We sell welding sources to small fabrication shops, and many of them now ask for a robot to weld short batches of steel parts.
We want a floor-standing six-axis arm for MIG/MAG welding, to sell with our own 500 A source and control cabinet.

1. Volume is 400 a year. Factory cost should stay near 6,000 euros, without cabinet, feeder and torch.
2. The maker is a small machine builder. It has 60,000 euros for first-year tooling, and two fitters with a workshop crane build each robot.
3. Payload is 6 kg, centred up to 100 mm beyond the tool flange and 80 mm aside. Reach is 1,400 mm from the first axis to the wrist centre.
4. Top speeds, from the first axis to the last, are 175, 175, 185, 330, 360 and 600°/s. The first axis turns 165° each way, and the last at least 180° each way with the torch cable in place.
5. It returns to a point within ±0.1 mm.
6. The arm's mounting face is 700 mm above the floor, to suit our weld tables. The foot fits within 600 × 600 mm, and everything, with a full spool, weighs under 300 kg.
7. It carries a 300 mm wire spool (16 kg full, 52 mm bore), our feeder (4.5 kg, four M6 threads at 150 × 90 mm) and our torch (1.4 kg, 26 mm clamping waist, 20 mm cable, 4 mm sensor lead).
8. The torch cable must not catch on clamps and fixtures. Welding current must not pass through the arm.
9. Our cabinet has six 200 V drives for 3,950 W of motors in all. Its leads end in a size 24 B power plug and a size 16 B signal plug.
10. The arm holds its position when power fails. Grease and backup battery are changed without dismantling the arm or losing its positions.
11. It works indoors, among spatter and grinding dust.

---

The hard case is the arm stretched out level with 6 kg on the flange. Everything beyond the shoulder is paid for there: one kilogram at the wrist centre, 1.24 m from the second axis, costs 9.81 × 1.24 = 12 N m. The other hard need is the 20 mm torch cable, which has to reach the torch without hanging where it can catch.

**Where the weight goes**

I set the shoulder 160 mm ahead of the first axis, the lower arm at 567 mm, and the wrist centre 640 mm ahead of the elbow and 210 mm above it. Stretched, that gives 160 + 567 + 673.6 = 1,400.6 mm; a lower arm of 565 mm would fall 1.4 mm short.

The feeder belongs near the torch, so that it pushes the wire a short way. Behind the elbow its 4.5 kg costs the second axis about 20 N m at full stretch. The spool could ride there too, but its 16 kg would add about 70 N m. I estimate the static load at 500 N m already, and the drive is rated at 550. So the spool goes on the turret, and its wire crosses to the feeder in a conduit.

A forked lower arm, held on both sides, would be stiffer sideways. It needs a second hub, a second bearing and a wider turret, and the cost aim doesn't allow them. I put the arm on one side and let the reducer's own bearing pair carry it. The worst tilt there comes from the first axis, whose peak of 915 N m swings the arm through this bearing, so the reducer's moment rating has to cover that.

The base stands still, so it can be grey iron, with a 15 mm deck round the first reducer's seat. Turret and lower arm are ductile iron. The arm's tube is about 120 × 77 mm with 6 mm walls; in aluminium the same section would bend 2.4 times as far. From the elbow outward the castings are A356 aluminium, because weight there costs the most torque.

**Getting the cable through**

A cable over the top of the arm is the cheap answer. At a bend radius of eight diameters it makes a loop of 160 mm radius just where fixtures stand, so it loses. I take it through the fourth and sixth axes instead.

Five leads lie beside the torch cable in the fourth axis, within a circle of 45 mm. That asks for a guard tube of 50 mm bore, and so for a size 40 strain-wave unit with a 57 mm hole. At the flange, cable and sensor lead measure 24 mm together. They run in a 25 mm tube inside a size 25 unit.

The forearm is a beam on one side only. The torch hose lies beside it, close to the axis, where it can be seen and changed. With its motor in line, the fifth axis would stand 237 mm out to the side. I set both wrist motors back along the beam and drive by toothed belts, which keeps the cover at 152 mm. The sixth axis goes on through a cross shaft, a mitre pair and a spur pair. These sit ahead of its reducer, so their play reaches the flange divided by 31.

The first axis needs a free centre as well, for fourteen leads in a 44 mm tube. Its motor therefore stands 88.5 mm behind the axis and drives a 93-tooth wheel with a 25-tooth pinion.

**Six drives from 3,950 W**

The first three axes get cycloidal reducers, which take shock and have little play. Taking 80 % efficiency and motors rated at 3,000 rpm:

- First: 1,000 W through 121:1 gives 308 N m, rated 305. It lifts nothing. With roughly 65 kg m² at full stretch, the 915 N m peak reaches top speed in about 0.22 s.
- Second: 1,500 W through 145.6:1 gives 556 N m, rated 550, against the estimated 500.
- Third: 750 W through 126:1 gives 241 N m, rated 240, against an estimated 171.
- Fourth: 400 W through 100:1. The belt loses about 3 %, and seals and grease take about 1.4 N m at the reducer's input, which leaves (1.27 × 2 × 0.97 − 1.4) × 50 × 0.8 = 43 N m, rated 35. Payload, bent wrist and the one-sided beam ask about 20.
- Fifth: 150 W through 97:1, rated 18 N m. The payload asks 6 × 9.81 × 0.238 = 14, and the wrist itself about 2.
- Sixth: 150 W through 59:1, rated 12 N m, against 6 × 9.81 × 0.08 = 4.7.

The motors add up to 3,950 W. At the speeds asked, the first three run at no more than 4,250 rpm, and they can reach 5,000. The wrist motors run at up to 5,870 of their 6,000. Moving the fifth axis also turns the sixth motor, by 75 rpm at most, and that still fits.

Six M12 screws on a 96 mm circle hold the lower arm to its reducer. At 60 kN each and a friction of 0.12 they hold 6 × 60,000 × 0.12 × 0.048 = 2,070 N m, against a peak of 1,500. A diamond pin only sets the angle.

**Made four hundred times a year**

A die for the forearm alone could take most of the tooling money. All nine castings are sand cast, with 1.2° of draft and 2.5 mm left on machined faces. Brackets, lids and motor plates are cut flat by laser, and only the feeder bracket is bent. Discs, pulleys and tubes are turned from bar. Gears are hobbed and case-hardened. Motors, reducers, bearings and belts come from catalogues.

The pedestal is a 228.6 mm square tube between a 500 mm floor plate and a milled top plate. If the second axis peaks at 1,500 N m with the arm upright, the arm also pushes back on the shoulder, 1.17 m up, with an estimated 1.7 kN. Together that tips the foot with about 3,500 N m, and each of two anchors, 420 mm from the opposite pair, is pulled with 3,500 / 0.42 / 2 = 4.2 kN.

Two fitters build the waist on the bench: turret, first reducer, base and cable tube. The crane sets it on the pedestal's dowels. Shoulder drive and lower arm follow, then the elbow, also built on the bench, then forearm and wrist. Motor plates with slots tension the wrist belts. The harness goes in before the covers are closed; its glands, clips and grommets are split, so the plugs stay on.

For service, the first three joints and the wrist gears each have a grease inlet and outlet. The battery sits on a small lid of its own in the rear panel, and is changed with the controller on. The rear inlets are sizes 24 B and 16 B, so the leads can't be swapped.

**Against the brief**

- Payload: not shown yet. The second and fifth axes have only about a tenth in hand on estimated loads, so the links must be weighed, and the torch cable's stiffness at the fifth measured, before release; any excess has to come off the links or, where the cable causes it, be cut by giving the cable a longer free bend.
- Reach: met, with 1,400.6 mm.
- Speeds: met on motor speed.
- First axis: met; the stop's buffers touch at about 166°. A run-in at full speed uses up stop and buffers. It brings about ½ × 65 × 3.05² = 300 J; whether stop, pocket and turret lug hold that has to be worked out.
- Last axis: the controller allows 205° each way. Whether the torch cable bears that twist, with the fourth axis's 180° on top, has to be settled from its data and a life test.
- Repeatability: to be tested.
- Mounting height 700 mm and foot 500 × 500 mm: met.
- Mass: estimated at 254 kg, to be weighed.
- Spool, feeder, torch and cabinet: met at their given interfaces: a 51.5 mm hub for the 52 mm bore, four M6 screws at 150 × 90 mm, a 26 mm clamp, and 24 B and 16 B inlets, whose pins still have to be matched to the cabinet's. A thicker torch cable won't pass the wrist.
- Catching: the torch cable keeps close to the forearm and passes through the wrist; how far it bows at the ends of the fifth axis's travel is to be tested. The third motor's leads and the feeder cable still hang outside, wire conduit, gas hose and welding cable hang in loops behind the arm, and the low loop clears the rear box by only about 8 mm, to be checked on the first robot. These outer lines need guides that keep them off fixtures.
- Welding current: the torch's sleeve and a laminate disc at the flange both block it, and the live wire runs over a plastic spool hub and inlet nose; insulation to be tested.
- Holding: there is a brake in every motor; its grip under payload is to be tested. Only the first axis has a hard stop; the others have just the controller's limits. The second and third are strong enough to crush someone, so their hard stops are a missed need. Blocks, buffers and the seats for them on the castings have to be worked out for a run-in at full speed and load; that may cost them some travel.
- Grease: met at the first three axes, the first with its hood off, and at the wrist gears. Missed at the fourth and fifth reducers, which are sealed units without ports. Both must be bought with a grease inlet and outlet that can be reached from outside; their price and the room for them have to be worked out with the supplier.
- Battery: the cabinet's 5 V keeps the encoders live during a change, but the cell and its holder aren't drawn yet.
- Dust and spatter: covers, seals and gaskets are in place. The feeder bracket's hole would leave 12 mm open all round the torch cable, so a slit rubber grommet fills it. The bracket's notch would leave about 20 × 10 mm of the elbow open; a rubber pad stuck to the bracket covers that to within 1.5 mm. To be tested.
- Cost and tooling: not costed; quotes have to be set against the 6,000 and 60,000 euros before release. The one-sided arm, sand castings, flat plates and catalogue drives serve them.

**Still open**

The model that follows doesn't have these yet:

- Needed before release: the two axes' stops, the grease ports, the battery's cell and holder, and the outer lines' guides.

design.py (build123d, millimetres) builds the pieces and their assembly, and ends with product, the parts list, where each made piece names the folder of its shop programs. Its other words: bodies: what moves as one, the first standing still; joins: how the copies of a body hold; joints: a tree, each at 0 in the pose drawn; couples: gears, screws, belts and cables; cables: drawn only; order: each copy with the way it comes from, and how far; show: about six seconds of the product at work; stands: false if it is held, hung or bolted down; mounted: what a wall, door or bench holds; yearly: how many are made in a year; spec: the ratings, loads, sizes and flows of such a product; drives: what moves each axis; tools: tool points with their payload. Part 1 of 5:

FILE: design.py
"""Six-axis MIG/MAG welding robot, 6 kg, 1,400 mm, on its pedestal."""
import math
from collections import namedtuple
from functools import cache

from build123d import *


# ---------------------------------------------------------------- axes and pose
PEDESTAL_H = 700
SHOULDER_X, SHOULDER_Z = 160, 470
ARM_L, ELBOW_RISE, FOREARM_L = 567, 210, 640
BASE_TURN, ELBOW_UP, TORCH_LEAN = 14, 4, 1.5

TURRET = Pos(0, 0, PEDESTAL_H)
BASE = TURRET * Rot(0, 0, BASE_TURN)
STAND = Rot(0, 0, BASE_TURN)
ARM = TURRET * Pos(SHOULDER_X, 0, SHOULDER_Z)
ELBOW = ARM * Pos(0, 0, ARM_L) * Rot(0, -ELBOW_UP, 0)
FOREARM = ELBOW * Pos(0, 0, ELBOW_RISE)
WRIST = FOREARM * Pos(FOREARM_L, 0, 0) * Rot(0, ELBOW_UP - TORCH_LEAN, 0)

# ---------------------------------------------------------------- shop practice
STOCK = 2.5  # on machined faces of castings
DRAFT = math.tan(math.radians(1.2))
FIT = 0.04  # a pilot is this much under its bore
TIGHT = 0.01  # a seat that grips is this much under its ring or pin
NIP = 0.2  # left open where screws clamp a bearing's ring
BEARING_FLOAT = 0.5  # left open beside a floating bearing, to take up a bought reducer's tolerance in length
LEAD = 0.5  # lead-in chamfer
SLIP = 0.02  # the hole that slides over a dowel is this much over it
EDGE, ROUGH_EDGE = 0.5, 1  # chamfer on an open rim; the wider one takes up the scatter of a cast or plasma-cut outline
PITCH = {3: 0.5, 4: 0.7, 5: 0.8, 6: 1, 8: 1.25, 10: 1.5, 12: 1.75}
CLEAR = {3: 3.4, 4: 4.5, 5: 5.5, 6: 6.6, 8: 9, 10: 11, 12: 13.5}
HEAD = {3: 5.5, 4: 7, 5: 8.5, 6: 10, 8: 13, 10: 16, 12: 18}
SINK = {3: 6, 4: 8, 5: 9.5, 6: 11, 8: 14, 12: 20}
X, Y, Z = Vector(1, 0, 0), Vector(0, 1, 0), Vector(0, 0, 1)
CUT = Mode.SUBTRACT


# ---------------------------------------------------------------- modelling helpers
def facing(at, out):
    """The plane through a point that looks along out."""
    return Plane(at, x_dir=Y if abs(out.X) > 0.9 else X, z_dir=out)


def level(z):
    return Plane.XY.offset(z)


def across(y):
    return Plane.XZ.offset(-y)


def station(x):
    return Plane.YZ.offset(x)


def evenly(count, first=0):
    return tuple(first + k * 360 / count for k in range(count))


def circle_on(plane, pcd, angles, centre=(0, 0)):
    """Points of a bolt circle."""
    return [plane.from_local_coords(Vector(*polar(pcd / 2, a)) + Vector(*centre)) for a in angles]


def points_on(plane, spots):
    return [plane.from_local_coords(s) for s in spots]


def four(u, v, centre=(0, 0)):
    return [(centre[0] + i * u, centre[1] + j * v) for i, j in ((1, 1), (-1, 1), (-1, -1), (1, -1))]


def corners(points):
    """The corner circles (u, v, r) of an anticlockwise polygon of (u, v, radius); r is negative in a hollow corner."""
    circles = []
    for before, here, after in zip(points[-1:] + points[:-1], points, points[1:] + points[:1]):
        a, b, c = (Vector(*p[:2]) for p in (before, here, after))
        one, two = (b - a).normalized(), (c - b).normalized()
        r = math.copysign(here[2], one.cross(two).Z)
        centre = b + Z.cross(one + two) * (r / (1 + one.dot(two)))
        circles.append((centre.X, centre.Y, r))
    return circles


def oblong(u0, u1, v0, v1, r):
    return corners([(u0, v0, r), (u1, v0, r), (u1, v1, r), (u0, v1, r)])


def band(circles, grow=0.0):
    """The outline that runs anticlockwise round the circles, moved outward by grow."""
    rims = [(Vector(u, v), r + grow) for u, v, r in circles]
    if len(rims) == 1:
        return Wire.make_circle(rims[0][1], Plane(rims[0][0]))
    normals = []
    for (a, ra), (b, rb) in zip(rims, rims[1:] + rims[:1]):
        way, s = (b - a).normalized(), (ra - rb) / (b - a).length
        normals.append(way * s + way.cross(Z) * math.sqrt(1 - s * s))
    edges = []
    for k, (centre, r) in enumerate(rims):
        come, go, (ahead, r_ahead) = normals[k - 1], normals[k], rims[(k + 1) % len(rims)]
        edges.append(Edge.make_tangent_arc(centre + come * r, Z.cross(come), centre + go * r))
        edges.append(Edge.make_line(centre + go * r, ahead + go * r_ahead))
    return Wire(edges)


def slab(planes, circles, levels, first=0, last=0):
    """An outline carried through levels (place, grow), with its first and last edge rounded."""
    levels = [v if isinstance(v, tuple) else (v, 0) for v in levels]
    solid = Solid.make_loft([planes(w) * band(circles, grow) for w, grow in levels], ruled=True)
    for r, (w, _) in ((first, levels[0]), (last, levels[-1])):
        if r:
            solid = solid.fillet(r, edges_on(solid, planes(w)))
    return solid


def drafted(*places, parting=0):
    """Levels that lean in from the parting."""
    return [(w, -abs(w - parting) * DRAFT) for w in places]


def edges_on(shape, plane):
    return [e for e in shape.edges() if all(abs(plane.to_local_coords(e @ t).Z) < 1e-3 for t in (0, 0.4, 1))]


def rod(at, way, d, length):
    return Solid.make_cylinder(d / 2, length, facing(at, way))


def block(x0, x1, y0, y1, z0, z1):
    return Solid.make_box(x1 - x0, y1 - y0, z1 - z0, Plane((x0, y0, z0)))


def turned(profile, plane=Plane.XY):
    """A closed profile of (radius, height) or (radius, height, corner radius), revolved about the plane's axis."""
    face = Face(Wire.make_polygon([(p[0], 0, p[1]) for p in profile]))
    for r, h, corner in (p for p in profile if len(p) == 3):
        face = face.fillet_2d(corner, [face.vertices().sort_by_distance((r, 0, h))[0]])
    return Solid.revolve(face, 360, Axis.Z).transform_shape(plane.reverse_transform)


def ring(bore, d, z0, z1):
    return turned([(bore / 2, z0), (d / 2, z0), (d / 2, z1), (bore / 2, z1)])


def stepped(steps, z):
    """The (radius, height) line of steps (diameter, up to height) that starts at z."""
    line = []
    for d, top in steps:
        line += [(d / 2, z), (d / 2, top)]
        z = top
    return line


def lathe_profile(z0, outside, inside=(), lead=LEAD):
    """Stepped outside and bore from z0 upward, every outer corner with its lead-in chamfer."""
    loop = stepped(outside, z0) + stepped(inside or [(0, outside[-1][1])], z0)[::-1]
    profile = []
    for a, b, c in zip(loop[-1:] + loop[:-1], loop, loop[1:] + loop[:1]):
        one, two = Vector(*b) - Vector(*a), Vector(*c) - Vector(*b)
        if b[0] and one.cross(two).Z > 0 and min(one.length, two.length) > 2.2 * lead > 0:
            profile += [tuple(Vector(*b) - one.normalized() * lead)[:2], tuple(Vector(*b) + two.normalized() * lead)[:2]]
        else:
            profile.append(b)
    return profile


# Machined features. at lies on the finished face, and out points away from the metal.
Flat = namedtuple("Flat", "name at out size corner above", defaults=(25, 8))
Seat = namedtuple("Seat", "name at out d depth rough above lead", defaults=(0, 0, 0, 0))
Holes = namedtuple("Holes", "name spots out d depth thread tap pitch sink above ream flat", defaults=(0, 0, 0, None, 0, False, False))
Bevel = namedtuple("Bevel", "name at out side size length")  # at is the middle of the edge between the faces that look along out and side
Rim = namedtuple("Rim", "name at out outline size mouth", defaults=(ROUGH_EDGE, False))  # the chamfer round the outline of a face, or round the mouth of a hole in it


def tapped(name, spots, out, size, length, through=False, pitch=None, above=0):
    pitch = pitch or PITCH[size]
    return Holes(name, spots, out, round(size - pitch, 1), length + 3 * pitch, length + 2 * pitch * through, size, pitch, above=above)


def passing(name, spots, out, size, depth, sunk=0, above=0):
    return Holes(name, spots, out, CLEAR[size], depth + 1, sink=(SINK[size], sunk) if sunk else None, above=above)


def spot_faces(name, spots, out, d, depth, above=1):
    return Holes(name, spots, out, d, depth, above=above, flat=True)


def reamed(name, spots, out, d, depth):
    return Holes(name, spots, out, d, depth, ream=True)


def grease_port(name, at, out, size, wall):
    """Drilled through the wall, and tapped for a screw plug."""
    return Holes(name, [at], out, size - 1, wall + 3, min(wall + 2, 12), size, 1, above=1)


def hole_profile(h):
    drill = round(h.d - 0.2 * h.ream, 1)
    bottom = h.depth + 1.5 * h.ream
    steps = [h.sink] * bool(h.sink) + [(h.tap, h.thread)] * bool(h.tap) + [(h.d, h.depth)] * h.ream + [(drill, bottom)]
    return [(0, h.above), *stepped([(d, -deep) for d, deep in steps], h.above), (0, -bottom - 0.3 * drill * (not h.flat))]


def machine(cuts):
    """Takes the machined features out of the part that is being built."""
    for c in cuts:
        if isinstance(c, Flat):
            u, v = c.size[0] / 2, c.size[1] / 2
            add(slab(facing(c.at, c.out).offset, oblong(-u, u, -v, v, c.corner), (0, c.above)), mode=CUT)
        elif isinstance(c, Seat):
            r = c.d / 2
            mouth = [(r + c.lead, 0), (r, -c.lead)] if c.lead else [(r, c.above)]
            add(turned([(0, c.above), *mouth, (r, -c.depth), (0, -c.depth)], facing(c.at, c.out)), mode=CUT)
        elif isinstance(c, Bevel):
            along = c.out.cross(c.side) * c.length
            corner = Vector(c.at) - along / 2
            add(Solid.extrude(Face(Wire.make_polygon([corner, corner - c.out * c.size, corner - c.side * c.size])), along), mode=CUT)
        elif isinstance(c, Rim):
            planes, s = facing(c.at, c.out).offset, c.size
            if c.mouth:
                add(slab(planes, c.outline, [(-2 * s, -s), (s, 2 * s)]), mode=CUT)
            else:
                add(slab(planes, c.outline, [(-2 * s, 2 * s), (0, 2 * s)]) - slab(planes, c.outline, [(-2 * s, s), (0, -s)]), mode=CUT)
        else:
            add([turned(hole_profile(c), facing(p, c.out)) for p in c.spots], mode=CUT)


# ---------------------------------------------------------------- bought drives
Motor = namedtuple("Motor", "side length corner_d flange pilot pcd screw shaft reach plugs socket_z way")
MOTOR_1000 = Motor(100, 164, 130, 10, 95, 115, 8, 19, 40, (17, 12), -104, 1)
MOTOR_1500 = MOTOR_1000._replace(length=180, socket_z=-116)
MOTOR_750 = Motor(80, 150, 106, 8, 70, 90, 6, 19, 40, (17, 12), -92, -1)
MOTOR_400 = Motor(60, 114, 80, 7.5, 50, 70, 4, 14, 29, (12, 8), -20, -1)
MOTOR_150 = Motor(40, 116, 54, 5.5, 30, 46, 3, 8, 17, (12, 8), -17, -1)
PLUG_L = {17: 40, 12: 32, 8: 26}
Key = namedtuple("Key", "width top way")  # DIN 6885; the key's top and the hub's keyway, from the axis
KEY_19, KEY_14, KEY_10 = Key(6, 12, 12.3), Key(5, 9, 9.3), Key(3, 6.2, 6.4)
KEY_8, SMALL_KEY_L = Key(3, 5.2, 5.4), 10  # 3 wide is the servo makers' key for an 8 shaft; the cross shaft takes the same
SHAFT_KEYS = {19: (KEY_19, 11, 37), 14: (KEY_14, 9, 27), 8: (KEY_8, 6.5, 16.5)}  # each motor shaft's key, and its ends from the flange
MITRE_FLAT = 1

# Two-stage cycloidal reducers; heights run from the output face toward the input
Cycloid = namedtuple("Cycloid", "flange spigot room journal pilot nose back front top pcd count screw out_pcd out_angles out_screw spare grease dowel bore cranks crank_r sun pins")
RV_50 = Cycloid(222, 182, 166, 146, 164, 6, 20, 40, 60, 202, 8, 10, 125, evenly(9), 10, 125, 220, 60, 67, 3, 54, 66, 52)
RV_60 = Cycloid(183, 156, 143, 123, 135, 8, 22, 40, 64, 170, 16, 8, 96, (0, -30, -60, 180, 150, 120), 12, 88, -120, 60, 24, 3, 38, 14, 40)
RV_25 = Cycloid(133, 113, 103, 88, 94, 7, 24, 40, 56, 123, 16, 5, 72, (47, 15, -17, 227, 195, 163), 10, 62, -75, 105, 22, 2, 28, 12, 40)
RV_MOTOR = 116  # from the output face to the motor's flange
RV_50_RATIO, RV_60_RATIO, RV_25_RATIO, DOWEL_L = 32.54, 145.61, 126, 24
DIAMOND_LAND, DIAMOND_PLAY = 0.25, 0.03  # a diamond pin's lands as a share of its diameter, and how much its head is under size
SLEEVE_TOP, SLEEVE_PILOT, SLEEVE_PCD = 81, 60, 74
CENTRE_BEARING = (60, 78, 10)  # 6812: bore, outside, width; one on each side of the J1 centre gear

# Hollow strain-wave units; heights run from the circular spline's face
Wave = namedtuple("Wave", "small big step face cover small_pcd small_angles small_screw big_pcd big_angles big_screw shaft bore start end cam")
WAVE_40 = Wave(140, 170, 18, 42, 44, 122, evenly(12, 15), 5, 158, evenly(12, -120)[:7], 6, 70, 57, -47, 36, 98)
WAVE_25 = Wave(85, 110, 15, 32, 35, 74, evenly(8, 22.5), 4, 102, evenly(6), 4, 38, 29, 3, 39, 62)
WAVE_20 = Wave(70, 90, 20, 37, 44, 60, (0, 45, 135, 180, 225, 315), 4, 81, evenly(8, 22.5), 4, 30, 21, 3, 53, 49)
WAVE_RATIO, WAVE_25_RATIO, WAVE_GAP = 50, 30, 0.1  # the gap is that of the input shaft in the circular spline
WAVE_PIN, WAVE_PIN_ANGLE = (4, 7, 5), 270  # diameter, shank and head

# ---------------------------------------------------------------- link sizes
# Pedestal
FLOOR_HALF, FLOOR_T, TOP_HALF, TOP_T, TOP_RAW = 250, 19.05, 193, 14, 15.88
COLUMN, COLUMN_WALL, GUSSET = 228.6, 6.35, (66, 170, 9.53)
# Base: heights from the mounting face
FOOT_HALF, FOOT_T, FOOT_CORNER, BASE_PARTING = 192, 20, 52, 16.5
BASE_R, BASE_H, BASE_WALL = 172, 246, 6.5
BOX_X, BOX_HALF, BOX_TOP, GASKET_T, BOLT_SEAT = -266, 102, 236, 2, FOOT_T - 1.5
DECK_UNDER, DECK_TOP, J1_FACE = 154, 174, 170
DECK_WEB = 15  # it carries the arm's tilting moment from the J1 boss out to the drum
BOLT_SPOTS = four(128, 166) + four(166, 128)
FOOT_DOWELS = [(147, 147), (-147, -147)]
PAD_HALF, PAD_TOP, PAD_RISE = 68, 130, 4  # the raised panel on the front
JIG_SPOTS = four(46, 182)  # they hold the casting on the mill
PANEL_T, PANEL_Z, PANEL_SIZE, PANEL_WINDOW = 4.76, 127, (192, 204), (78, 82)
PANEL_SCREWS = [*four(87, 92), (87, 0), (-87, 0)]
INLET_Z, BOARD_Z, BOARD_SIZE, BOARD_LIFT = (-60, -10), 52, (110, 44, 1.6), 10
HATCH, HATCH_WINDOW, HATCH_SCREWS, DRAIN_AT = (72, 34), (58, 25), four(65, 20), (68, -10)
CLAMP_AT, CLAMP_FOOT, BOX_FLOOR, RELIEF_H = (-180, 0, 85), 58, FOOT_T + 7, 6  # where the harness is held
BOARD_SCREWS, BOARD_PLUG, HOLDER_HOLES = four(50, 17), 42, [(7.25, -6), (-39.25, 6)]
# The J1 stop sits in a pocket, whose walls take the blow; after a run-in at full speed it is renewed with its buffers.
STOP_X, STOP_SIZE, STOP_Z, STOP_SINK, BUFFER = -210, (60, 38.1, 38.1), 226, 13, (24, 14, 8)
TUBE_D, TUBE_BORE, TUBE_PCD = 50, 44, 68
EARTH_AT, LUG_T = (-50, 0, DECK_UNDER), 1
# Turret
SKIRT_R, SKIRT_Z, SKIRT_TOP = 170, BASE_H + 2, 286
BARREL_R, BARREL_NEAR, BARREL_FAR, CAP_L, CAP_PCD = 102, -112, 110, 44, 185
CAP_R, CAP_LAND = BARREL_R - BARREL_FAR * DRAFT, 10
TUB_BACK, TUB_FRONT, TUB_HALF, TUB_TOP = -160, 46, 92, 400
HOOD_H, HOOD_FLANGE = 66, 6
HOOD_SCREWS = four(92, 80, ((TUB_BACK + TUB_FRONT) / 2, 0))
GLAND_AT, GLAND_FACE, GLAND_PLATE, GLAND_PCD, GLAND_M = (-6, 334), -112.5, (80, 5), 66, 36
SOCKET_AT, SOCKET_FACE = (-136, 326), -97
LEAD_CLAMP, LEAD_CLAMP_X, LEAD_CLAMP_SPAN = (-7, 64, 350), (-21, -9, 9, 21), 15  # holds the J1 and J2 leads in the tub
TUB_WALL, SIDE_FACE = TUB_HALF - 12, 100.5  # the tub's far wall, inside and outside
LUG_HALF, LUG_R, LUG_Z = 18, 195, (251, 267)
SPOOL_AT, SPOOL_FACE, SPOOL_PLATE_T = (-138, 487), 93, 6.35
SPOOL_SCREWS = four(28, 24, (-112, 340))
SPOOL_FROM, SPOOL_W, SPOOL_D = 28, 103, 300
GUIDE_AT, GUIDE_BAR, GUIDE_L = (-290, 636), 25.4, 96
GUIDE_SCREWS = [(GUIDE_AT[0], GUIDE_AT[1] + k * 6.5) for k in (1, -1)]
GUIDE_FOOT = SPOOL_FACE + SPOOL_PLATE_T
GUIDE_EYE = (GUIDE_AT[0] - GUIDE_BAR / 2, GUIDE_FOOT + SPOOL_FROM + SPOOL_W / 2, GUIDE_AT[1])
J1_MODULE, J1_PINION, J1_WHEEL, J1_WHEEL_W = 1.5, 25, 93, 14
J1_OFFSET, J1_SEAT = J1_MODULE * (J1_PINION + J1_WHEEL) / 2, 290
J2_FACE, J3_FACE = -152, -156
# Lower arm: from the J2 axis. Rows are height, outer side, inner side, half width
ARM_ROWS = [(-10, -222, -149, 87), (50, -241, -150, 80), (110, -255, -165, 70), (170, -265, -184, 64), (235, -273, -196, 62), (300, -278, -201, 60),
            (365, -279, -201, 60), (425, -278, -195, 60), (477, -276, -184, 62), (522, -272, -167, 65), (572, -266, -150, 70)]
ARM_WALL, CUP_FLOOR = 6, -172
LOW_HUB_R, LOW_HUB_FACE, LOW_RIM = 92, -139, -194
TOP_HUB_R, TOP_HUB_FACE, TOP_RIM = 80, -141, -200
CLIPS, CLIP_PAD = [(150, -222, -266), (448, -236, -281.5)], (38, 20)  # height, conduit, pad; half sizes of the pad
CONDUIT_D, CLIP_FOOT, CLIP_SPAN = 40, 30, 16
# Elbow: from the J3 axis
ELBOW_FACE, WEB_NEAR, WEB_FAR = -139, -105, -40
ELBOW_HALF, DRUM_R, DRUM_FACE = 61, 100, 186
J4_FACE, J4_RING_FRONT, J4_RING_PILOT, J4_RING_PCD = 188, 205, 150, 184
J4_SEAT, J4_MOTOR_Z, J4_BELT_X = 121, 118, 134
J4_WAY_R = 38  # the cored hole in which the heads of the J4 pulley's screws run
BELT_WINDOW, WINDOW_D = (151, ELBOW_HALF, 109), 40  # through it the J4 belt is led on to its motor and its tension read
LID_Y, LID_T = -147, 3.04
BOX_OUTLINE = corners([(38, 222, 8), (64, 221, 12), (98, 192, 14), (134, 193, 14), (152, 211, 10), (169, 211, 9), (180, 230, 12), (180, 283, 14), (167, 309, 9),
                       (87, 309, 16), (61, 295, 12), (38, 288, 8)])
LID_SCREWS = [(160, 302), (63, 288), (161, 219), (60, 229)]
BOX_GLAND, LEAD_GLANDS = (38.5, -120, 255), [(36, 160), (72, 160)]
LEAD_GLAND_M = 25  # split glands, whose holes pass the J3 plugs
BRACKET_T, SHELF_Z, BRACKET_SCREWS = 7.94, 70, [(44, 178), (-44, 178), (36, 242), (-36, 242)]
FEEDER_SCREWS = four(75, 45, (-165, 0))
# Forearm: x from the J3 axis, z from the J4 axis
HUB_BACK, HUB_FRONT, HUB_SINK = 206, 252, 7
BEAM_IN, BEAM_RIM, BEAM_WALL, COVER_FLANGE, COVER_TOP = -72, -136, 10.5, 4, -152
BEAM_OUTLINE = [(245, 21, 9), (345, -494, -500), (579, -66, -25), (FOREARM_L, 0, 63), (612, 105, -40), (350, -183, 300), (272, 80, 36)]
BEAM_INSIDE = [(258, 33, 22), *BEAM_OUTLINE[1:]]
COVER_SCREWS = [(264, 109.5), (488, 89.5), (463, -3.5), (FOREARM_L, -58), (243, 19), (FOREARM_L + 8, 57.5)]
RIBS = [(300, 9, -52), (361, 7, -45), (422, -1, -38)]  # x, top, foot
SHIELD_ROWS = [(246, -56, -34, -18), (300, -57, -52, -38), (360, -52, -60, -46), (420, -44, -64, -51), (470, -40, -68, -56), (506, -26, -78, -66)]  # x, foot, its two sides
J6_MOTOR_X, J5_MOTOR_X, MOTOR_Z, MOTOR_PAD, PLATE_T = 284, 364, 62, -116, 4.76
J5_FACE, J5_BELT_Y, J6_BELT_Y = -68, -122.5, -135.7
J6_PAD = MOTOR_PAD + J6_BELT_Y - J5_BELT_Y
GUARD_D, GUARD_BORE, GUARD_PCD = 54, 50, 70
WRIST_SLOTS, J4_SLOTS = four(14, 32), four(39, 20)
# Wrist: from the J5 axis
WRIST_FACE, WRIST_IN, WRIST_R, WRIST_KNEE = -70.5, -24, 49, -86
WRIST_TOP, END_CAPS = 42, (35, 30)
RING_R, RING_TOP, RING_FACE, LOBE_D = 58.5, -58, -104, 21
J6_PINION, J6_WHEEL, WHEEL_Z = 35, 53, (-77, -70)  # module 1, ahead of the J6 reducer
APEX_Y, MITRE_BACK, MITRE_MODULE, MITRE_TEETH = -(J6_PINION + J6_WHEEL) / 2, 17, 1.25, 20
J6_FACE, WHEEL_ROOF, LOWER_BEARING_Z = -113, -65.5, -64.5
END_FLOAT = 0.15  # of the pinion shaft, so that its end screw never clamps through the balls
LOWER_SEAT_DEPTH, RING_RELIEF = 5 + END_FLOAT, (16.5, 1)  # only the 6800's outer ring meets the shoulder
J6_SEAT = J6_FACE + WAVE_25.face
WRIST_TUBE_D, WRIST_TUBE_BORE, WRIST_TUBE_TOP, WHEEL_SEAL = 27, 25, -51, (27, 37, 7)
FLANGE_Z, HOLLOW = -124, 28
TOOL_PCD, FLANGE_DOWELS, HOLDER_DOWELS = 47, (90, 270), (0, 180)
DISC_Z = (-132, -148, -165)
BAR_X, BAR_SIZE, BAR_Z = 31, (22.225, 31.75), (-277, -150)
CLAMP_Z, CLAMP_H, CLAMP_T, CLAMP_BACK, CLAMP_D, CLAMP_BEVEL, CLAMP_SINK = -251, 38.1, 19.05, -24, 26, 11, 10
CLAMP_SCREWS = four(17.5, 12, (0, CLAMP_Z))
NECK_TOP, NECK_STRAIGHT, NECK_R, NECK_BEND = -405, 62, 70, 38
# HTD 5M belts, 9 wide
BELT_PITCH, BELT_W, TOOTH_W, PULLEY_LIP, GROOVE = 5, 9, 10, 1.2, (3.175, 2.1)
GROOVE_MOUTH = 0.5  # ISO 13050 H5M: this radius takes the root of the belt's tooth
J4_TEETH, J5_TEETH, J6_TEETH = (28, 56), (20, 38), (20, 25)

# ---------------------------------------------------------------- where the drives sit
J1_UNIT = level(J1_FACE)
J1_MOTOR = facing((-J1_OFFSET, 0, J1_SEAT), -Z)
J2_UNIT = facing((SHOULDER_X, J2_FACE, SHOULDER_Z), Y)
J2_MOTOR = Plane((SHOULDER_X, J2_FACE + RV_MOTOR, SHOULDER_Z), -Z, -Y)
J2_HUB, J3_HUB = facing((0, J2_FACE, 0), Y), facing((0, J3_FACE, ARM_L), Y)
J3_UNIT = facing((0, J3_FACE, 0), Y)
J3_MOTOR = facing((0, J3_FACE + RV_MOTOR, 0), -Y)
J4_UNIT, J4_HUB = facing((J4_FACE, 0, ELBOW_RISE), X), station(J4_FACE)
J4_MOTOR = Plane((J4_SEAT - PLATE_T, 0, J4_MOTOR_Z), Z, X)
J5_UNIT, J5_HUB = facing((FOREARM_L, J5_FACE, 0), -Y), across(J5_FACE)
J5_MOTOR = Plane((J5_MOTOR_X, MOTOR_PAD, MOTOR_Z), -X, -Y)
J6_MOTOR, J6_UNIT = facing((J6_MOTOR_X, J6_PAD, MOTOR_Z), -Y), level(J6_FACE)
CAP_PLANE = facing((SHOULDER_X, BARREL_FAR, SHOULDER_Z), Y)
PANEL_PLANE = Plane((BOX_X - GASKET_T, 0, PANEL_Z), -Y, -X)


def case_spots(rv, plane, z):
    return circle_on(plane.offset(z), rv.pcd, evenly(rv.count, 180 / rv.count))


def carrier_spots(rv, plane, z=0):
    return circle_on(plane.offset(z), rv.out_pcd, rv.out_angles)


def grease_spot(rv, plane, z=0):
    return circle_on(plane.offset(z), rv.spare, [rv.grease])


def dowel_spot(rv, plane, z=0):
    return circle_on(plane.offset(z), rv.spare, [rv.dowel])


def motor_spots(motor, plane, z=0):
    return circle_on(plane.offset(z), motor.pcd, evenly(4, 45))


def small_spots(wave, plane, z=0):
    return circle_on(plane.offset(z), wave.small_pcd, wave.small_angles)


def wave_dowel(wave, plane, z=0):
    return circle_on(plane.offset(z), wave.small_pcd, [WAVE_PIN_ANGLE])


def big_spots(wave, plane, z):
    return circle_on(plane.offset(z), wave.big_pcd, wave.big_angles)


def blend(part, r, where=lambda p: True):
    """Rounds the corners where the last feature meets the part."""
    fillet([e for e in part.edges(Select.NEW) if where(e @ 0.5)], r)


def cast(outside, rooms, cuts):
    """A casting: its outer body, less its cored rooms, then machined."""
    add(outside)
    for room in rooms:
        add(room, mode=CUT)
    machine(cuts)


# ---------------------------------------------------------------- base
@cache
def base_outside():
    with BuildPart() as base:
        top, top_r = BASE_H + STOCK, BASE_R - (BASE_H - FOOT_T) * DRAFT
        add(slab(level, oblong(-FOOT_HALF, FOOT_HALF, -FOOT_HALF, FOOT_HALF, FOOT_CORNER), drafted(-STOCK, FOOT_T, parting=FOOT_T), last=3.5))
        add(turned([(0, 5), (BASE_R + 14, 5), (BASE_R + 14, FOOT_T), (BASE_R, FOOT_T, 9), (top_r, top), (top_r - BASE_WALL, top), (top_r - BASE_WALL - 1.6, DECK_TOP - 1, 6),
                    (92, DECK_TOP - 1), (88, DECK_TOP + STOCK), (0, DECK_TOP + STOCK)]))
        box = slab(level, oblong(BOX_X - 9, -60, -BOX_HALF, BOX_HALF, 12), drafted(BASE_PARTING - 0.5, BOX_TOP, parting=BASE_PARTING), last=5)
        add(box.cut(rod((0, 0, 0), Z, 2 * top_r - 5, 300), block(BOX_X - 20, BOX_X, -120, 120, 0, 300)))
        blend(base, 5, lambda p: p.Z > 40 and p.X > BOX_X + 50)
        pad = slab(station, corners([(-PAD_HALF - 2.5, FOOT_T - 2, 1), (PAD_HALF + 2.5, FOOT_T - 2, 1), (PAD_HALF, PAD_TOP, 4), (-PAD_HALF, PAD_TOP, 4)]), (100, FOOT_HALF))
        add(pad & turned([(0, 0), (BASE_R + PAD_RISE, 0), (BASE_R + PAD_RISE - BASE_H * DRAFT, BASE_H), (0, BASE_H)]))
        for side in (X, -X, Y, -Y):  # reliefs between the corner pads
            add(slab(level, oblong(-58, 58, -40, 40, 6) if side.Y else oblong(-40, 40, -58, 58, 6), [(-STOCK - 1, 1), (RELIEF_H, 0)]).translate(side * FOOT_HALF), mode=CUT)
    return base.part


@cache
def base_rooms():
    r, roof = BASE_R - BASE_WALL, DECK_TOP - 1 - DECK_WEB
    drum = turned([(0, -10), (r, -10), (r, FOOT_T), (r - 3, roof, 8), (96, roof, 10), (80, DECK_UNDER - STOCK), (22, DECK_UNDER - STOCK), (22, DECK_TOP + 10), (0, DECK_TOP + 10)])
    box = slab(level, oblong(BOX_X + 12, -120, 7 - BOX_HALF, BOX_HALF - 7, 8), drafted(BOX_FLOOR, BOX_TOP - 7, parting=FOOT_T), first=4, last=4)
    box = box - rod((0, 0, roof - 6), Z, 2 * BASE_R - 4, 100) - slab(level, oblong(STOP_X - 40, -150, -28, 28, 3), (STOP_Z - 34, BOX_TOP), first=2)
    mouth = slab(station, oblong(-PANEL_WINDOW[0], PANEL_WINDOW[0], PANEL_Z - PANEL_WINDOW[1], PANEL_Z + PANEL_WINDOW[1], 8), (BOX_X - 20, BOX_X + 20))
    return [drum, box, mouth]


STOP_SCREWS = [(STOP_X - 15, 0), (STOP_X + 15, 0)]
HARNESS_SCREWS = [(CLAMP_AT[0], side * CLIP_SPAN, RELIEF_H) for side in (1, -1)]
BASE_JIG = [Holes("fixture holes", points_on(level(FOOT_T), JIG_SPOTS), Z, 8, FOOT_T),
            tapped("panel screws", points_on(PANEL_PLANE.offset(-GASKET_T), PANEL_SCREWS), -X, 5, 9)]
BASE_CUTS = [
    Flat("foot", (0, 0, 0), -Z, (440, 440)),
    Flat("gate stub", (FOOT_HALF + 11.4, 0, FOOT_T + 1), -Z, (24, 110), 9.6, FOOT_T - 1),
    Seat("deck, underside", (0, 0, DECK_UNDER), -Z, 156, rough=44, above=4),
    tapped("cable tube", circle_on(level(DECK_UNDER), TUBE_PCD, evenly(4, 45)), -Z, 5, 10),
    tapped("earth screw", [EARTH_AT], -Z, 5, 10),
    tapped("grease drain", grease_spot(RV_50, level(DECK_UNDER)), -Z, 10, J1_FACE - DECK_UNDER, True, 1),
    passing("harness clamp screws", HARNESS_SCREWS, -Z, 5, BOX_FLOOR - RELIEF_H),
    reamed("foot dowels", points_on(level(0), FOOT_DOWELS), -Z, 10 + SLIP, 11),
    Seat("rim", (0, 0, BASE_H), Z, 344, rough=316, above=4),
    Seat("deck", (0, 0, DECK_TOP), Z, 184, rough=44, above=4),
    Seat("carrier pilot", (0, 0, DECK_TOP), Z, RV_50.pilot, DECK_TOP - J1_FACE, 44, lead=LEAD),
    Seat("tube pilot", (0, 0, J1_FACE), Z, TUBE_D, J1_FACE - DECK_UNDER + 1, 44, lead=LEAD),
    passing("carrier screws", carrier_spots(RV_50, J1_UNIT), Z, 10, J1_FACE - DECK_UNDER),
    reamed("carrier dowel", dowel_spot(RV_50, J1_UNIT), Z, 10, J1_FACE - DECK_UNDER + 1),
    passing("mounting bolts", points_on(level(0), BOLT_SPOTS), -Z, 12, FOOT_T),
    spot_faces("bolt seats", points_on(level(FOOT_T), BOLT_SPOTS), Z, 26, FOOT_T - BOLT_SEAT),
    Flat("stop pocket", (STOP_X, 0, STOP_Z), Z, (STOP_SIZE[0] + 7, STOP_SIZE[1] + 0.1), 3.2, BOX_TOP - STOP_Z + 1),
    tapped("stop screws", points_on(level(STOP_Z), STOP_SCREWS), Z, 12, 23),
]


def make_base():
    with BuildPart() as base:
        cast(base_outside(), base_rooms(), BASE_JIG + BASE_CUTS)
    return base.part


# ---------------------------------------------------------------- turret
NECK_ROWS = [(278, 159, 121, 92), (300, 157, 116, 88), (325, 161, 110, 82), (350, 176, 105, 72), (375, 200, 100, 60), (392, 216, 96, 50)]  # height, front, half width, front radius
BOSS_Z = J1_FACE + RV_50.front
CENTRE_SEAT_Z, PINION_WAY, J2_ROOM_R = J1_FACE + SLEEVE_TOP + J1_WHEEL_W + 2, 50, RV_60.spigot / 2 - 5


def neck(inset=0):
    """The neck that rises from the skirt to the barrel."""
    return Solid.make_loft([level(z) * band(corners([(-60, -w, 20), (x - 4, -w, r), (x, 0, 300), (x - 4, w, r), (-60, w, 20)]), -inset) for z, x, w, r in NECK_ROWS])


def barrel(r, near, far):
    return turned([(0, near), (r + near * DRAFT, near), (r, 0), (r - far * DRAFT, far), (0, far)], facing((SHOULDER_X, 0, SHOULDER_Z), Y))


@cache
def turret_outside():
    with BuildPart() as turret:
        add(turned([(0, BOSS_Z - STOCK), (111, BOSS_Z - STOCK), (111, SKIRT_Z), (SKIRT_R, SKIRT_Z), (SKIRT_R, SKIRT_TOP - 4, 7), (0, SKIRT_TOP + 12)]))
        add(rod((-J1_OFFSET, 0, 228), Z, 66, 30))
        add(neck() - block(-100, 40, -200, 200, 200, 500))
        blend(turret, 4, lambda p: p.X > 41)
        add(barrel(BARREL_R, BARREL_NEAR - STOCK, BARREL_FAR + STOCK))
        blend(turret, 8)
        back, top = TUB_BACK - 2, TUB_TOP + 5
        tub = corners([(back, 271, 8), (120, 271, 8), (120, top - 10, 8), (TUB_FRONT + 5, top - 10, 3), (TUB_FRONT + 1, top, 6), (back, top, 8)])
        add(slab(across, tub, drafted(-TUB_HALF, 0, SPOOL_FACE + 2), first=3, last=3))
        blend(turret, 4, lambda p: p.Z < 290 and p.X < 0)
        add(slab(across, oblong(-92, 74, 272, 388, 12), drafted(BARREL_NEAR - STOCK, 0, SIDE_FACE), first=6, last=6) - block(-100, -60, 10, 200, 200, 500))
        add(slab(across, oblong(150, LUG_R, *LUG_Z, 2), drafted(-LUG_HALF, 0, LUG_HALF)))
        blend(turret, 2)
        x, z = SOCKET_AT
        add(slab(across, oblong(x - 20, x + 20, z - 39, z + 39, 9), [(SOCKET_FACE - STOCK, 0), (2 - TUB_HALF, 0.5)]))
    return turret.part


@cache
def turret_rooms():
    roof, floor = J1_SEAT - 16, J1_SEAT + STOCK
    skirt = turned([(110, BOSS_Z - 20), (SKIRT_R - 7, BOSS_Z - 20), (SKIRT_R - 7, roof + 1, 5), (94, roof + 1, 5), (94, 246, 8), (110, 236, 4)])
    skirt -= rod((-J1_OFFSET, 0, 228), Z, 66, 60)
    boss = CENTRE_SEAT_Z - STOCK
    gears = turned([(0, BOSS_Z - 20), (88.5, BOSS_Z - 20), (88.5, 229), (85, 233), (85, roof), (47, roof, 2), (46, boss), (36, boss), (36, roof), (23, roof), (23, floor + 5), (0, floor + 5)])
    gears = gears.fuse(rod((-J1_OFFSET, 0, 236), Z, PINION_WAY, 66), rod((-J1_OFFSET, 0, J1_SEAT - 1.5), Z, MOTOR_1000.pilot - 6, 14))
    tub = slab(level, oblong(TUB_BACK + 6, 66, 7 - TUB_HALF, TUB_WALL, 20), (floor, TUB_TOP - 14))
    mouth = slab(level, oblong(TUB_BACK + 6.5, TUB_FRONT - 8, 8 - TUB_HALF, TUB_HALF - 13, 44), (TUB_TOP - 20, TUB_TOP + 20))
    throat = (neck(8) & block(46, 300, -200, 200, floor - 5, TUB_TOP - 15)) - barrel(BARREL_R - 1, -150, 150)
    gland = slab(across, oblong(-80, 50, floor + 4, 378, 10), (BARREL_NEAR + 10, -70)) + rod((GLAND_AT[0], -130, GLAND_AT[1]), Y, 46, 50)
    seat, pilot = J2_FACE + RV_MOTOR + STOCK, RV_60.spigot / 2 - STOCK
    drive = turned([(0, -130), (pilot, -130), (pilot, -89), (J2_ROOM_R, -86), (J2_ROOM_R, seat - 18.5, 4), (44.5, seat - 18.5), (44.5, seat), (94, seat, 6), (93, 82, 6), (85, 92), (85, 130), (0, 130)],
                   facing((SHOULDER_X, 0, SHOULDER_Z), Y))
    lead_way = slab(level, oblong(104, 156, -26, 34, 12), (340, 410))
    return [skirt, gears, tub.fuse(mouth, gland, throat), drive, lead_way]


SOCKET_SCREWS = [(SOCKET_AT[0], SOCKET_AT[1] + k * 26) for k in (1, -1)]
GREASE_J1, TUBE_SEAL_Z = (20, -50, J1_SEAT), CENTRE_SEAT_Z + CENTRE_BEARING[2] + 1
LEAD_CLAMP_SCREWS = [(LEAD_CLAMP[0] + side * LEAD_CLAMP_SPAN, SIDE_FACE, LEAD_CLAMP[2]) for side in (1, -1)]
J2_VENT_WAY, J2_VENT_Y = X.rotate(Axis.Y, -150), -68  # the old grease leaves here
J2_VENT = Vector(SHOULDER_X, J2_VENT_Y, SHOULDER_Z) + J2_VENT_WAY * (BARREL_R + J2_VENT_Y * DRAFT - 0.5)
TURRET_JIG = [grease_port("J2 grease outlet", J2_VENT, J2_VENT_WAY, 10, BARREL_R - J2_ROOM_R)]
TURRET_CUTS = [
    Seat("J1 boss", (0, 0, BOSS_Z), -Z, 230, rough=176, above=4),
    Seat("J1 case pilot", (0, 0, BOSS_Z), -Z, RV_50.spigot, 22, 170, lead=LEAD),
    Seat("bearing boss", (0, 0, CENTRE_SEAT_Z), -Z, 98, rough=70, above=3),
    Seat("centre bearing seat", (0, 0, CENTRE_SEAT_Z), -Z, CENTRE_BEARING[1] + SLIP, CENTRE_BEARING[2] + BEARING_FLOAT, 45, lead=LEAD),  # the load stands still on the outer ring, so it slides in
    Seat("inner ring relief", (0, 0, TUBE_SEAL_Z - 1), -Z, 72, 1, 45),
    Seat("lip seal seat", (0, 0, TUBE_SEAL_Z), -Z, 65, 8, 45, lead=LEAD),
    Seat("tube way", (0, 0, TUBE_SEAL_Z + 8), -Z, 54, 10, 45),
    tapped("J1 case screws", case_spots(RV_50, J1_UNIT, RV_50.front), -Z, 10, 17),
    Flat("hood seat", ((TUB_BACK + TUB_FRONT) / 2 - 5, 0, TUB_TOP), Z, (TUB_FRONT - TUB_BACK + 20, 210), 9.6),
    tapped("hood screws", points_on(level(TUB_TOP), HOOD_SCREWS), Z, 5, 9),
    Flat("J1 motor seat", (-54, 0, J1_SEAT), Z, (180, 112), 15, 4),
    Seat("J1 motor pilot", J1_MOTOR.origin, Z, MOTOR_1000.pilot, 4, PINION_WAY - 2, lead=LEAD),
    tapped("J1 motor screws", motor_spots(MOTOR_1000, J1_MOTOR), Z, 8, 16.5, True),
    tapped("grease plug", [GREASE_J1], Z, 10, 16.5, True, 1),
    Seat("J2 flange seat", J2_UNIT.offset(RV_60.front).origin, -Y, 204, rough=RV_60.spigot - 6, above=4),
    Rim("barrel", J2_UNIT.offset(RV_60.front).origin, -Y, [(0, 0, BARREL_R + BARREL_NEAR * DRAFT)]),
    Seat("J2 case pilot", J2_UNIT.offset(RV_60.front).origin, -Y, RV_60.spigot, 26, 2 * J2_ROOM_R, lead=LEAD),
    tapped("J2 case screws", case_spots(RV_60, J2_UNIT, RV_60.front), -Y, 8, 14),
    Seat("gland plate seat", (GLAND_AT[0], GLAND_FACE, GLAND_AT[1]), -Y, GLAND_PLATE[0] + 1, rough=45, above=4),
    tapped("gland plate screws", circle_on(across(GLAND_FACE), GLAND_PCD, evenly(4, 45), GLAND_AT), -Y, 5, 11, True),
    Flat("feeder socket seat", (SOCKET_AT[0], SOCKET_FACE, SOCKET_AT[1]), -Y, (48, 82), 9.6, 3),
    Holes("feeder socket", points_on(across(SOCKET_FACE), [SOCKET_AT]), -Y, 20, 21),
    tapped("feeder socket screws", points_on(across(SOCKET_FACE), SOCKET_SCREWS), -Y, 4, 9),
    Seat("cap seat", CAP_PLANE.origin, Y, 204, rough=168, above=4),
    Rim("cap seat", CAP_PLANE.origin, Y, [(0, 0, CAP_R)]),
    tapped("cap screws", circle_on(CAP_PLANE, CAP_PCD, evenly(4)), Y, 5, 12),
    Seat("J2 motor seat", J2_MOTOR.origin, Y, 132, rough=88, above=4),
    Seat("J2 motor pilot", J2_MOTOR.origin, Y, MOTOR_1500.pilot, 17, 88, lead=LEAD),
    tapped("J2 motor screws", motor_spots(MOTOR_1500, J2_MOTOR), Y, 8, 16.5, True),
    Flat("spool bracket seat", (-125, SPOOL_FACE, 360), Y, (124, 120), 9.6, 4),
    tapped("spool bracket screws", points_on(across(SPOOL_FACE), SPOOL_SCREWS), Y, 8, 15, True),
    passing("lead clamp screws", LEAD_CLAMP_SCREWS, Y, 5, SIDE_FACE - TUB_WALL),
]


def make_turret():
    with BuildPart() as turret:
        cast(turret_outside(), turret_rooms(), TURRET_CUTS + TURRET_JIG)
    return turret.part


def hood_dome(inset=0):
    plan = oblong(TUB_BACK + 8, TUB_FRONT - 8, 11 - TUB_HALF, TUB_HALF - 11, 40)
    return slab(level, plan, [(-10 if inset else 1, -inset), (28, -1.5 - inset), (HOOD_H - inset, -17 - inset * 0.8)], last=9 - inset)


@cache
def hood_outside():
    with BuildPart() as hood:
        add(slab(level, oblong(TUB_BACK, TUB_FRONT, -TUB_HALF, TUB_HALF, 14), drafted(-STOCK, HOOD_FLANGE, parting=-STOCK), last=1.5))
        add(hood_dome())
        blend(hood, 2)
    return hood.part


HOOD_CUTS = [Flat("rim", ((TUB_BACK + TUB_FRONT) / 2, 0, 0), -Z, (260, 240)),
             passing("screws", points_on(level(HOOD_FLANGE), HOOD_SCREWS), Z, 5, HOOD_FLANGE, 0.5, 1)]


def make_hood():
    with BuildPart() as hood:
        cast(hood_outside(), [hood_dome(4)], HOOD_CUTS)
    return hood.part


@cache
def cap_outside():
    return turned([(0, -STOCK), (CAP_R, -STOCK), (CAP_R - 1.2, CAP_L, 16), (0, CAP_L)])


@cache
def cap_room():
    room = turned([(0, -10), (CAP_R - 4.5, -10), (CAP_R - 5.8, CAP_L - 4.5, 12), (0, CAP_L - 4.5)])
    return room.cut(*(Solid.make_cone(11, 13, 60, facing(p, Z)) for p in circle_on(level(-12), CAP_PCD + 2, evenly(4))))


CAP_CUTS = [Flat("rim", (0, 0, 0), -Z, (220, 220)),
            *(Flat("screw notch", p, Z, (25, 13) if k % 2 == 0 else (13, 25), 6, CAP_L) for k, p in enumerate(circle_on(level(CAP_LAND), CAP_PCD + 12, evenly(4)))),
            passing("screws", circle_on(level(CAP_LAND), CAP_PCD, evenly(4)), Z, 5, CAP_LAND)]


def make_shoulder_cap():
    with BuildPart() as cap:
        cast(cap_outside(), [cap_room()], CAP_CUTS)
    return cap.part


# ---------------------------------------------------------------- lower arm
def arm_tube(inset=0):
    """The bowed tube; its outer and inner sides lean from the middle for draft."""
    sections = []
    for z, y0, y1, w in ARM_ROWS:
        y1 = min(y1, CUP_FLOOR + inset - 7) if inset else y1
        points = [(-w, y0 + 2.5, 17), (0, y0, 200), (w, y0 + 2.5, 17), (w, y1 - 2.5, 17), (0, y1, 200), (-w, y1 - 2.5, 17)]
        sections.append(level(z) * band(corners(points), -inset))
    return Solid.make_loft(sections)


def pad_plan(z=0):
    u, v = CLIP_PAD
    return corners([(-u, z - v + 1, 8), (0, z - v, 50), (u, z - v + 1, 8), (u, z + v - 1, 8), (0, z + v, 50), (-u, z + v - 1, 8)])


@cache
def arm_outside():
    with BuildPart() as arm:
        add(arm_tube())
        add(turned([(0, LOW_RIM - 32), (LOW_HUB_R - 3, LOW_RIM - 32), (LOW_HUB_R, LOW_HUB_FACE + STOCK), (0, LOW_HUB_FACE + STOCK)], facing((0, 0, 0), Y)))
        blend(arm, 8, lambda p: p.Z > 0)
        add(turned([(0, TOP_RIM - 24), (TOP_HUB_R - 8, TOP_RIM - 24), (TOP_HUB_R, TOP_HUB_FACE + STOCK), (0, TOP_HUB_FACE + STOCK)], facing((0, 0, ARM_L), Y)))
        blend(arm, 8, lambda p: p.Z < ARM_L - 30)
        u, v = CLIP_PAD
        for z, _, face in CLIPS:  # pads for the conduit clips' screws
            crown = corners([(-u - 5, face - 1.6, 2), (0, face - 2.8, 50), (u + 5, face - 1.6, 2), (u + 5, face + 10, 2), (-u - 5, face + 10, 2)])
            add(slab(level, crown, (z - v - 5, z + v + 5)) & slab(across, pad_plan(z), (face - 5, face + 15)))
    return arm.part


@cache
def arm_scoops():
    """The two ends of the tube are cut back for the conduit."""
    low = slab(station, corners([(-320, -120, 5), (LOW_RIM, -120, 5), (LOW_RIM, 24, 50), (-236, 70, 20), (-320, 70, 5)]), (-120, 120))
    top = slab(station, corners([(-320, 528, 5), (-260, 528, 20), (TOP_RIM, 544, 25), (TOP_RIM, 680, 5), (-320, 680, 5)]), (-120, 120))
    return [low + rod((0, -320, 40), Y, 116, 100), top + rod((0, -320, 533), Y, 96, 80)]


@cache
def arm_rooms():
    floor = CUP_FLOOR - STOCK
    tube = arm_tube(ARM_WALL).cut(*(block(-24, 24, -300, y - CLIP_FOOT, z - 12, z + 12) for z, y, _ in CLIPS))
    cups = [turned([(0, -240), (r + 2, -240), (r, floor, 6), (0, floor)], facing((0, 0, z), Y)) for r, z in ((LOW_HUB_R - 11, 0), (TOP_HUB_R - 14, ARM_L))]
    pilots = [rod((0, face + STOCK, z), Y, rv.pilot - 2 * STOCK, 30) for rv, face, z in ((RV_60, J2_FACE, 0), (RV_25, J3_FACE, ARM_L))]
    return [*arm_scoops(), tube, *cups, *pilots]

def hub_cuts(name, rv, plane, face, r):
    at, thick, floor_d = plane.origin, plane.origin.Y - CUP_FLOOR, rv.out_pcd + 26
    return [Seat(f"{name} hub face", (at.X, face, at.Z), Y, 2 * r + 4, rough=rv.pilot - 6, above=4),
            Rim(f"{name} hub", (at.X, face, at.Z), Y, [(0, 0, r)]),
            Seat(f"{name} case relief", (at.X, face, at.Z), Y, rv.spigot + 2, face - at.Y - rv.nose + 1, rv.pilot - 6),
            Seat(f"{name} carrier pilot", plane.offset(rv.nose - 1).origin, Y, rv.pilot, rv.nose - 1, lead=LEAD),
            passing(f"{name} carrier screws", carrier_spots(rv, plane), Y, rv.out_screw, thick + STOCK),
            reamed(f"{name} dowel", dowel_spot(rv, plane), Y, 8, thick + 4),
            Seat(f"{name} cup floor", (at.X, CUP_FLOOR, at.Z), -Y, floor_d, above=4),
            tapped(f"{name} grease plug", grease_spot(rv, plane, -thick), -Y, 10, thick + 0.5, True, 1)]


def clip_spots(z, y):
    return points_on(across(y), [(CLIP_SPAN, z), (-CLIP_SPAN, z)])


ARM_CUTS = [*hub_cuts("J2", RV_60, J2_HUB, LOW_HUB_FACE, LOW_HUB_R), *hub_cuts("J3", RV_25, J3_HUB, TOP_HUB_FACE, TOP_HUB_R),
            *(Flat("clip pad", (0, face, z), -Y, (2 * CLIP_PAD[0] + 8, 2 * CLIP_PAD[1] + 2), 9.6, 4) for z, _, face in CLIPS),
            *(Rim("clip pad", (0, face, z), -Y, pad_plan(), EDGE) for z, _, face in CLIPS),
            passing("clip screws", [p for z, _, face in CLIPS for p in clip_spots(z, face)], -Y, 5, 17)]


def make_lower_arm():
    with BuildPart() as arm:
        cast(arm_outside(), arm_rooms(), ARM_CUTS)
    return arm.part


# ---------------------------------------------------------------- elbow housing
J4_AXIS = facing((0, 0, ELBOW_RISE), X)
J4_PADS = [p + Z * J4_MOTOR_Z for p in points_on(station(J4_SEAT), J4_SLOTS)]
J3_SEAT, J3_ROOM_R = J3_FACE + RV_25.front, RV_25.spigot / 2 - 4
WEB_OUTLINE = [(0, 0, TOP_HUB_R + 4), (170, 110, 17), (165, 138, 17), (50, 92, -20)]


@cache
def elbow_outside():
    with BuildPart() as elbow:
        front = DRUM_FACE + STOCK
        add(turned([(0, -STOCK), (ELBOW_HALF + 2, -STOCK), (ELBOW_HALF + 4, 84, 40), (DRUM_R, 144, 25), (DRUM_R, front), (0, front)], J4_AXIS))
        keel = corners([(-STOCK - 3, 66, 7), (60, 53, 40), (126, 34, 10), (front - 4, 108, 12), (front - 4, ELBOW_RISE, 7), (-STOCK - 3, ELBOW_RISE, 7)])
        add(slab(across, keel, drafted(-ELBOW_HALF, 0, ELBOW_HALF), first=4, last=4))
        add(slab(across, WEB_OUTLINE, drafted(WEB_NEAR, WEB_FAR + STOCK), first=6))
        blend(elbow, 6, lambda p: p.Y < -45 and p.X < 130)
        add(turned([(0, ELBOW_FACE - STOCK), (TOP_HUB_R - 1, ELBOW_FACE - STOCK), (TOP_HUB_R, WEB_NEAR + 8), (0, WEB_NEAR + 8)], facing((0, 0, 0), Y)))
        add(slab(across, BOX_OUTLINE, [(LID_Y - STOCK, 0), (0, -LID_Y * DRAFT), (24, 2)], last=6))
        blend(elbow, 6)
        add(turned([(0, -STOCK), (14, -STOCK), (14, 70, 9), (0, 70)], facing((0, 4 - ELBOW_HALF, 158), X)))
    return elbow.part


@cache
def elbow_rooms():
    wall, half = J4_SEAT + 2, ELBOW_HALF - 6
    motor = slab(across, corners([(10, 71, 4), (wall, 46, 4), (wall, ELBOW_RISE, 4), (10, ELBOW_RISE, 4)]), (-half, half))
    motor = motor.fuse(rod((10, 0, ELBOW_RISE), X, 2 * half + 3, wall - 10), slab(station, oblong(-half + 1, half - 1, 80, 158, 6), (-20, 20)),
                       slab(station, [(0, 150, 30), (0, ELBOW_RISE, 28)], (-20, 20)), rod((wall - 2, 0, J4_MOTOR_Z), X, 62, 12))
    motor = motor.cut(*(rod(p - X * STOCK, X, 14, 10) for p in J4_PADS))
    belt = turned([(0, 100), (J4_WAY_R, 100), (J4_WAY_R, J4_SEAT + 10), (72, J4_SEAT + 10, 4), (72, DRUM_FACE + 20), (0, DRUM_FACE + 20)], J4_AXIS)
    belt += slab(across, corners([(J4_SEAT + 10, 53, 3), (168, 99, 6), (168, 180, 3), (J4_SEAT + 10, 180, 3)]), (1 - half, half - 1))
    web = slab(across, [(98, 52, 21), (150, 106, 15)], (WEB_NEAR + 8, -48))
    plan = corners([(48, 228, 5), (68, 227, 5), (101, 199, 10), (131, 199, 10), (174, 233, 8), (174, 282, 8), (163, 303, 5), (88, 303, 10), (48, 284, 5)])
    box = slab(across, plan, (LID_Y - 20, 17)) - turned([(0, 0), (63, 0), (63, 96), (82, 112), (82, 200), (0, 200)], J4_AXIS)
    box = box.cut(*(rod((x, LID_Y - 30, z), Y, 13, 50) for x, z in LID_SCREWS)) + slab(across, [(78, 249, 20), (78, 272, 20)], (-90, -10))
    sink, pilot, seat = RV_25.flange / 2 - 1.5, RV_25.spigot / 2 - STOCK, J3_SEAT - STOCK
    chamber = turned([(0, -160), (sink, -160), (sink, seat), (pilot, seat), (pilot, -101), (J3_ROOM_R, -98), (J3_ROOM_R, -92), (74, -92, 5), (74, -63, 5), (54, -63), (54, -54, 4), (32, -54),
                      (32, -20), (0, -20)], facing((0, 0, 0), Y))
    return [motor, belt, web, box, chamber]


J3_VENT_WAY, J3_VENT_Y = X.rotate(Axis.Y, 160), -77  # the old grease leaves here
J3_VENT = Y * J3_VENT_Y + J3_VENT_WAY * (WEB_OUTLINE[0][2] + J3_VENT_Y * DRAFT - 0.3)
ELBOW_JIG = [grease_port("J3 grease outlet", J3_VENT, J3_VENT_WAY, 10, 9)]
ELBOW_CUTS = [
    Seat("J3 hub face", (0, ELBOW_FACE, 0), -Y, 164, rough=RV_25.flange - 5, above=4),
    Rim("J3 hub", (0, ELBOW_FACE, 0), -Y, [(0, 0, TOP_HUB_R - 1)]),
    Seat("J3 flange seat", (0, ELBOW_FACE, 0), -Y, RV_25.flange + 2, J3_SEAT - ELBOW_FACE, RV_25.spigot - 6),
    Seat("J3 case pilot", (0, J3_SEAT, 0), -Y, RV_25.spigot, 18, 2 * J3_ROOM_R, lead=LEAD),
    tapped("J3 case screws", case_spots(RV_25, J3_UNIT, RV_25.front), -Y, RV_25.screw, 16),
    Flat("lid seat", (109, LID_Y, 250), -Y, (190, 160)),
    tapped("lid screws", points_on(across(LID_Y), LID_SCREWS), -Y, 4, 9),
    Seat("J3 motor seat", J3_MOTOR.origin, Y, 108, rough=62, above=4),
    Seat("J3 motor pilot", J3_MOTOR.origin, Y, MOTOR_750.pilot, 15, 62, lead=LEAD),
    tapped("J3 motor screws", motor_spots(MOTOR_750, J3_MOTOR), Y, 6, 14.5, True),
    tapped("lead glands", points_on(across(ELBOW_HALF), LEAD_GLANDS), Y, LEAD_GLAND_M, 8, True, 1.5),
    Seat("belt window", BELT_WINDOW, Y, WINDOW_D, 8, lead=LEAD),
    Seat("drum face", (DRUM_FACE, 0, ELBOW_RISE), X, 204, rough=142, above=4),
    Seat("J4 ring pilot", (DRUM_FACE, 0, ELBOW_RISE), X, J4_RING_PILOT, 11, 142, lead=LEAD),
    tapped("J4 ring screws", circle_on(J4_AXIS.offset(DRUM_FACE), J4_RING_PCD, evenly(8, 22.5)), X, 5, 11),
    Flat("bracket seat", (0, 0, 190), -X, (160, 208), 9.6),
    Flat("bracket seat, foot", (0, 22, 84), -X, (116, 64), 9.6),
    tapped("bracket screws", points_on(station(0), BRACKET_SCREWS), -X, 6, 10.5, True),
    spot_faces("J4 plate pads", J4_PADS, -X, 17, 0, 4),
    tapped("J4 plate screws", J4_PADS, -X, 4, 10.5, True),
    Seat("gland seat", BOX_GLAND, -X, 50, above=4),
    tapped("conduit gland", [BOX_GLAND], -X, GLAND_M, 10.5, True, 1.5),
]


def make_elbow_housing():
    with BuildPart() as elbow:
        cast(elbow_outside(), elbow_rooms(), ELBOW_CUTS + ELBOW_JIG)
    return elbow.part


# ---------------------------------------------------------------- forearm
@cache
def forearm_outside():
    with BuildPart() as forearm:
        add(slab(across, BEAM_OUTLINE, [(BEAM_RIM - STOCK, 0), (BEAM_IN, 1.4)], last=3))
        add(turned([(0, HUB_BACK - STOCK), (DRUM_R, HUB_BACK - STOCK), (DRUM_R, HUB_FRONT, 3), (0, HUB_FRONT)], Plane.YZ))
        add(slab(across, oblong(244, 402, 30, 94, 14), drafted(BEAM_IN - 6, 0, 28), last=9))
        blend(forearm, 4)
        # the side wall that shields the torch cable, and its three ribs
        add(Solid.make_loft([station(x) * band(corners([(-84, 40, 3), (-82, foot + 42 - (x - 246) / 9, 20), (near, foot, 5), (far, foot, 4), (min(far - 4, -66), foot + 40, 30),
                                                        (min(far - 4, -66) + 2, 40, 3)])) for x, foot, near, far in SHIELD_ROWS]))
        for x, top, foot in RIBS:
            add(slab(station, corners([(-118, top + 8, 4), (-60, foot - 8, 4), (-60, top + 8, 4)]), (x - 5, x + 5), first=3, last=3))
            blend(forearm, 4)
        root = Face(Wire.make_polygon([(x, -r, 0) for x, r in ((HUB_FRONT - 2, 64), (HUB_FRONT - 2, 87), (HUB_FRONT + 8, 83), (HUB_FRONT + 34, 68), (HUB_FRONT + 34, 64))]))
        add(Solid.revolve(root, 52, Axis.X))  # the wall's curved root on the hub
    return forearm.part


@cache
def forearm_rooms():
    tray = slab(across, BEAM_INSIDE, [(BEAM_RIM - 20, -BEAM_WALL), (BEAM_RIM + 13, -BEAM_WALL), (BEAM_RIM + 18, -6), (BEAM_IN - 7, -5)])
    tray = tray.cut(block(200, 402, MOTOR_PAD - STOCK, 0, -100, 200), block(200, 320, J6_PAD - STOCK, 0, -100, 200), rod((FOREARM_L, J5_FACE - WAVE_20.step - 6, 0), Y, 120, 40))
    pocket = slab(across, oblong(259, 395, MOTOR_Z - 24, MOTOR_Z + 24, 5), (BEAM_RIM, 22))
    relief = slab(across, oblong(258, 395, 21, 107, 12), (MOTOR_PAD + 14, BEAM_IN - 7.5)) + slab(across, oblong(258, 312, 21, 107, 12), (J6_PAD + 14, MOTOR_PAD + 20))
    lead_way = slab(level, oblong(308, 340, -22, 14, 10), (20, 45))
    hub = turned([(0, 190), (82.5, 190), (82.5, 227.5), (61.5, 227.5), (61.5, 239.5), (28, 239.5), (28, 256), (0, 256)], Plane.YZ)
    return [tray.fuse(pocket, relief, lead_way, rod((FOREARM_L, -110, 0), Y, 66, 50)), hub]


J4_OUT, J5_SEAT = J4_FACE + WAVE_40.face, J5_FACE - WAVE_20.step
MOTOR_PADS = {"J5": (J5_MOTOR_X, MOTOR_PAD, MOTOR_Z), "J6": (J6_MOTOR_X, J6_PAD, MOTOR_Z)}
PLATE_SPOTS = [Vector(at) + Vector(u, 0, v) for at in MOTOR_PADS.values() for u, v in WRIST_SLOTS]
FOREARM_JIG = [tapped("J5 unit screws", big_spots(WAVE_20, J5_UNIT, WAVE_20.step), -Y, 4, 10)]
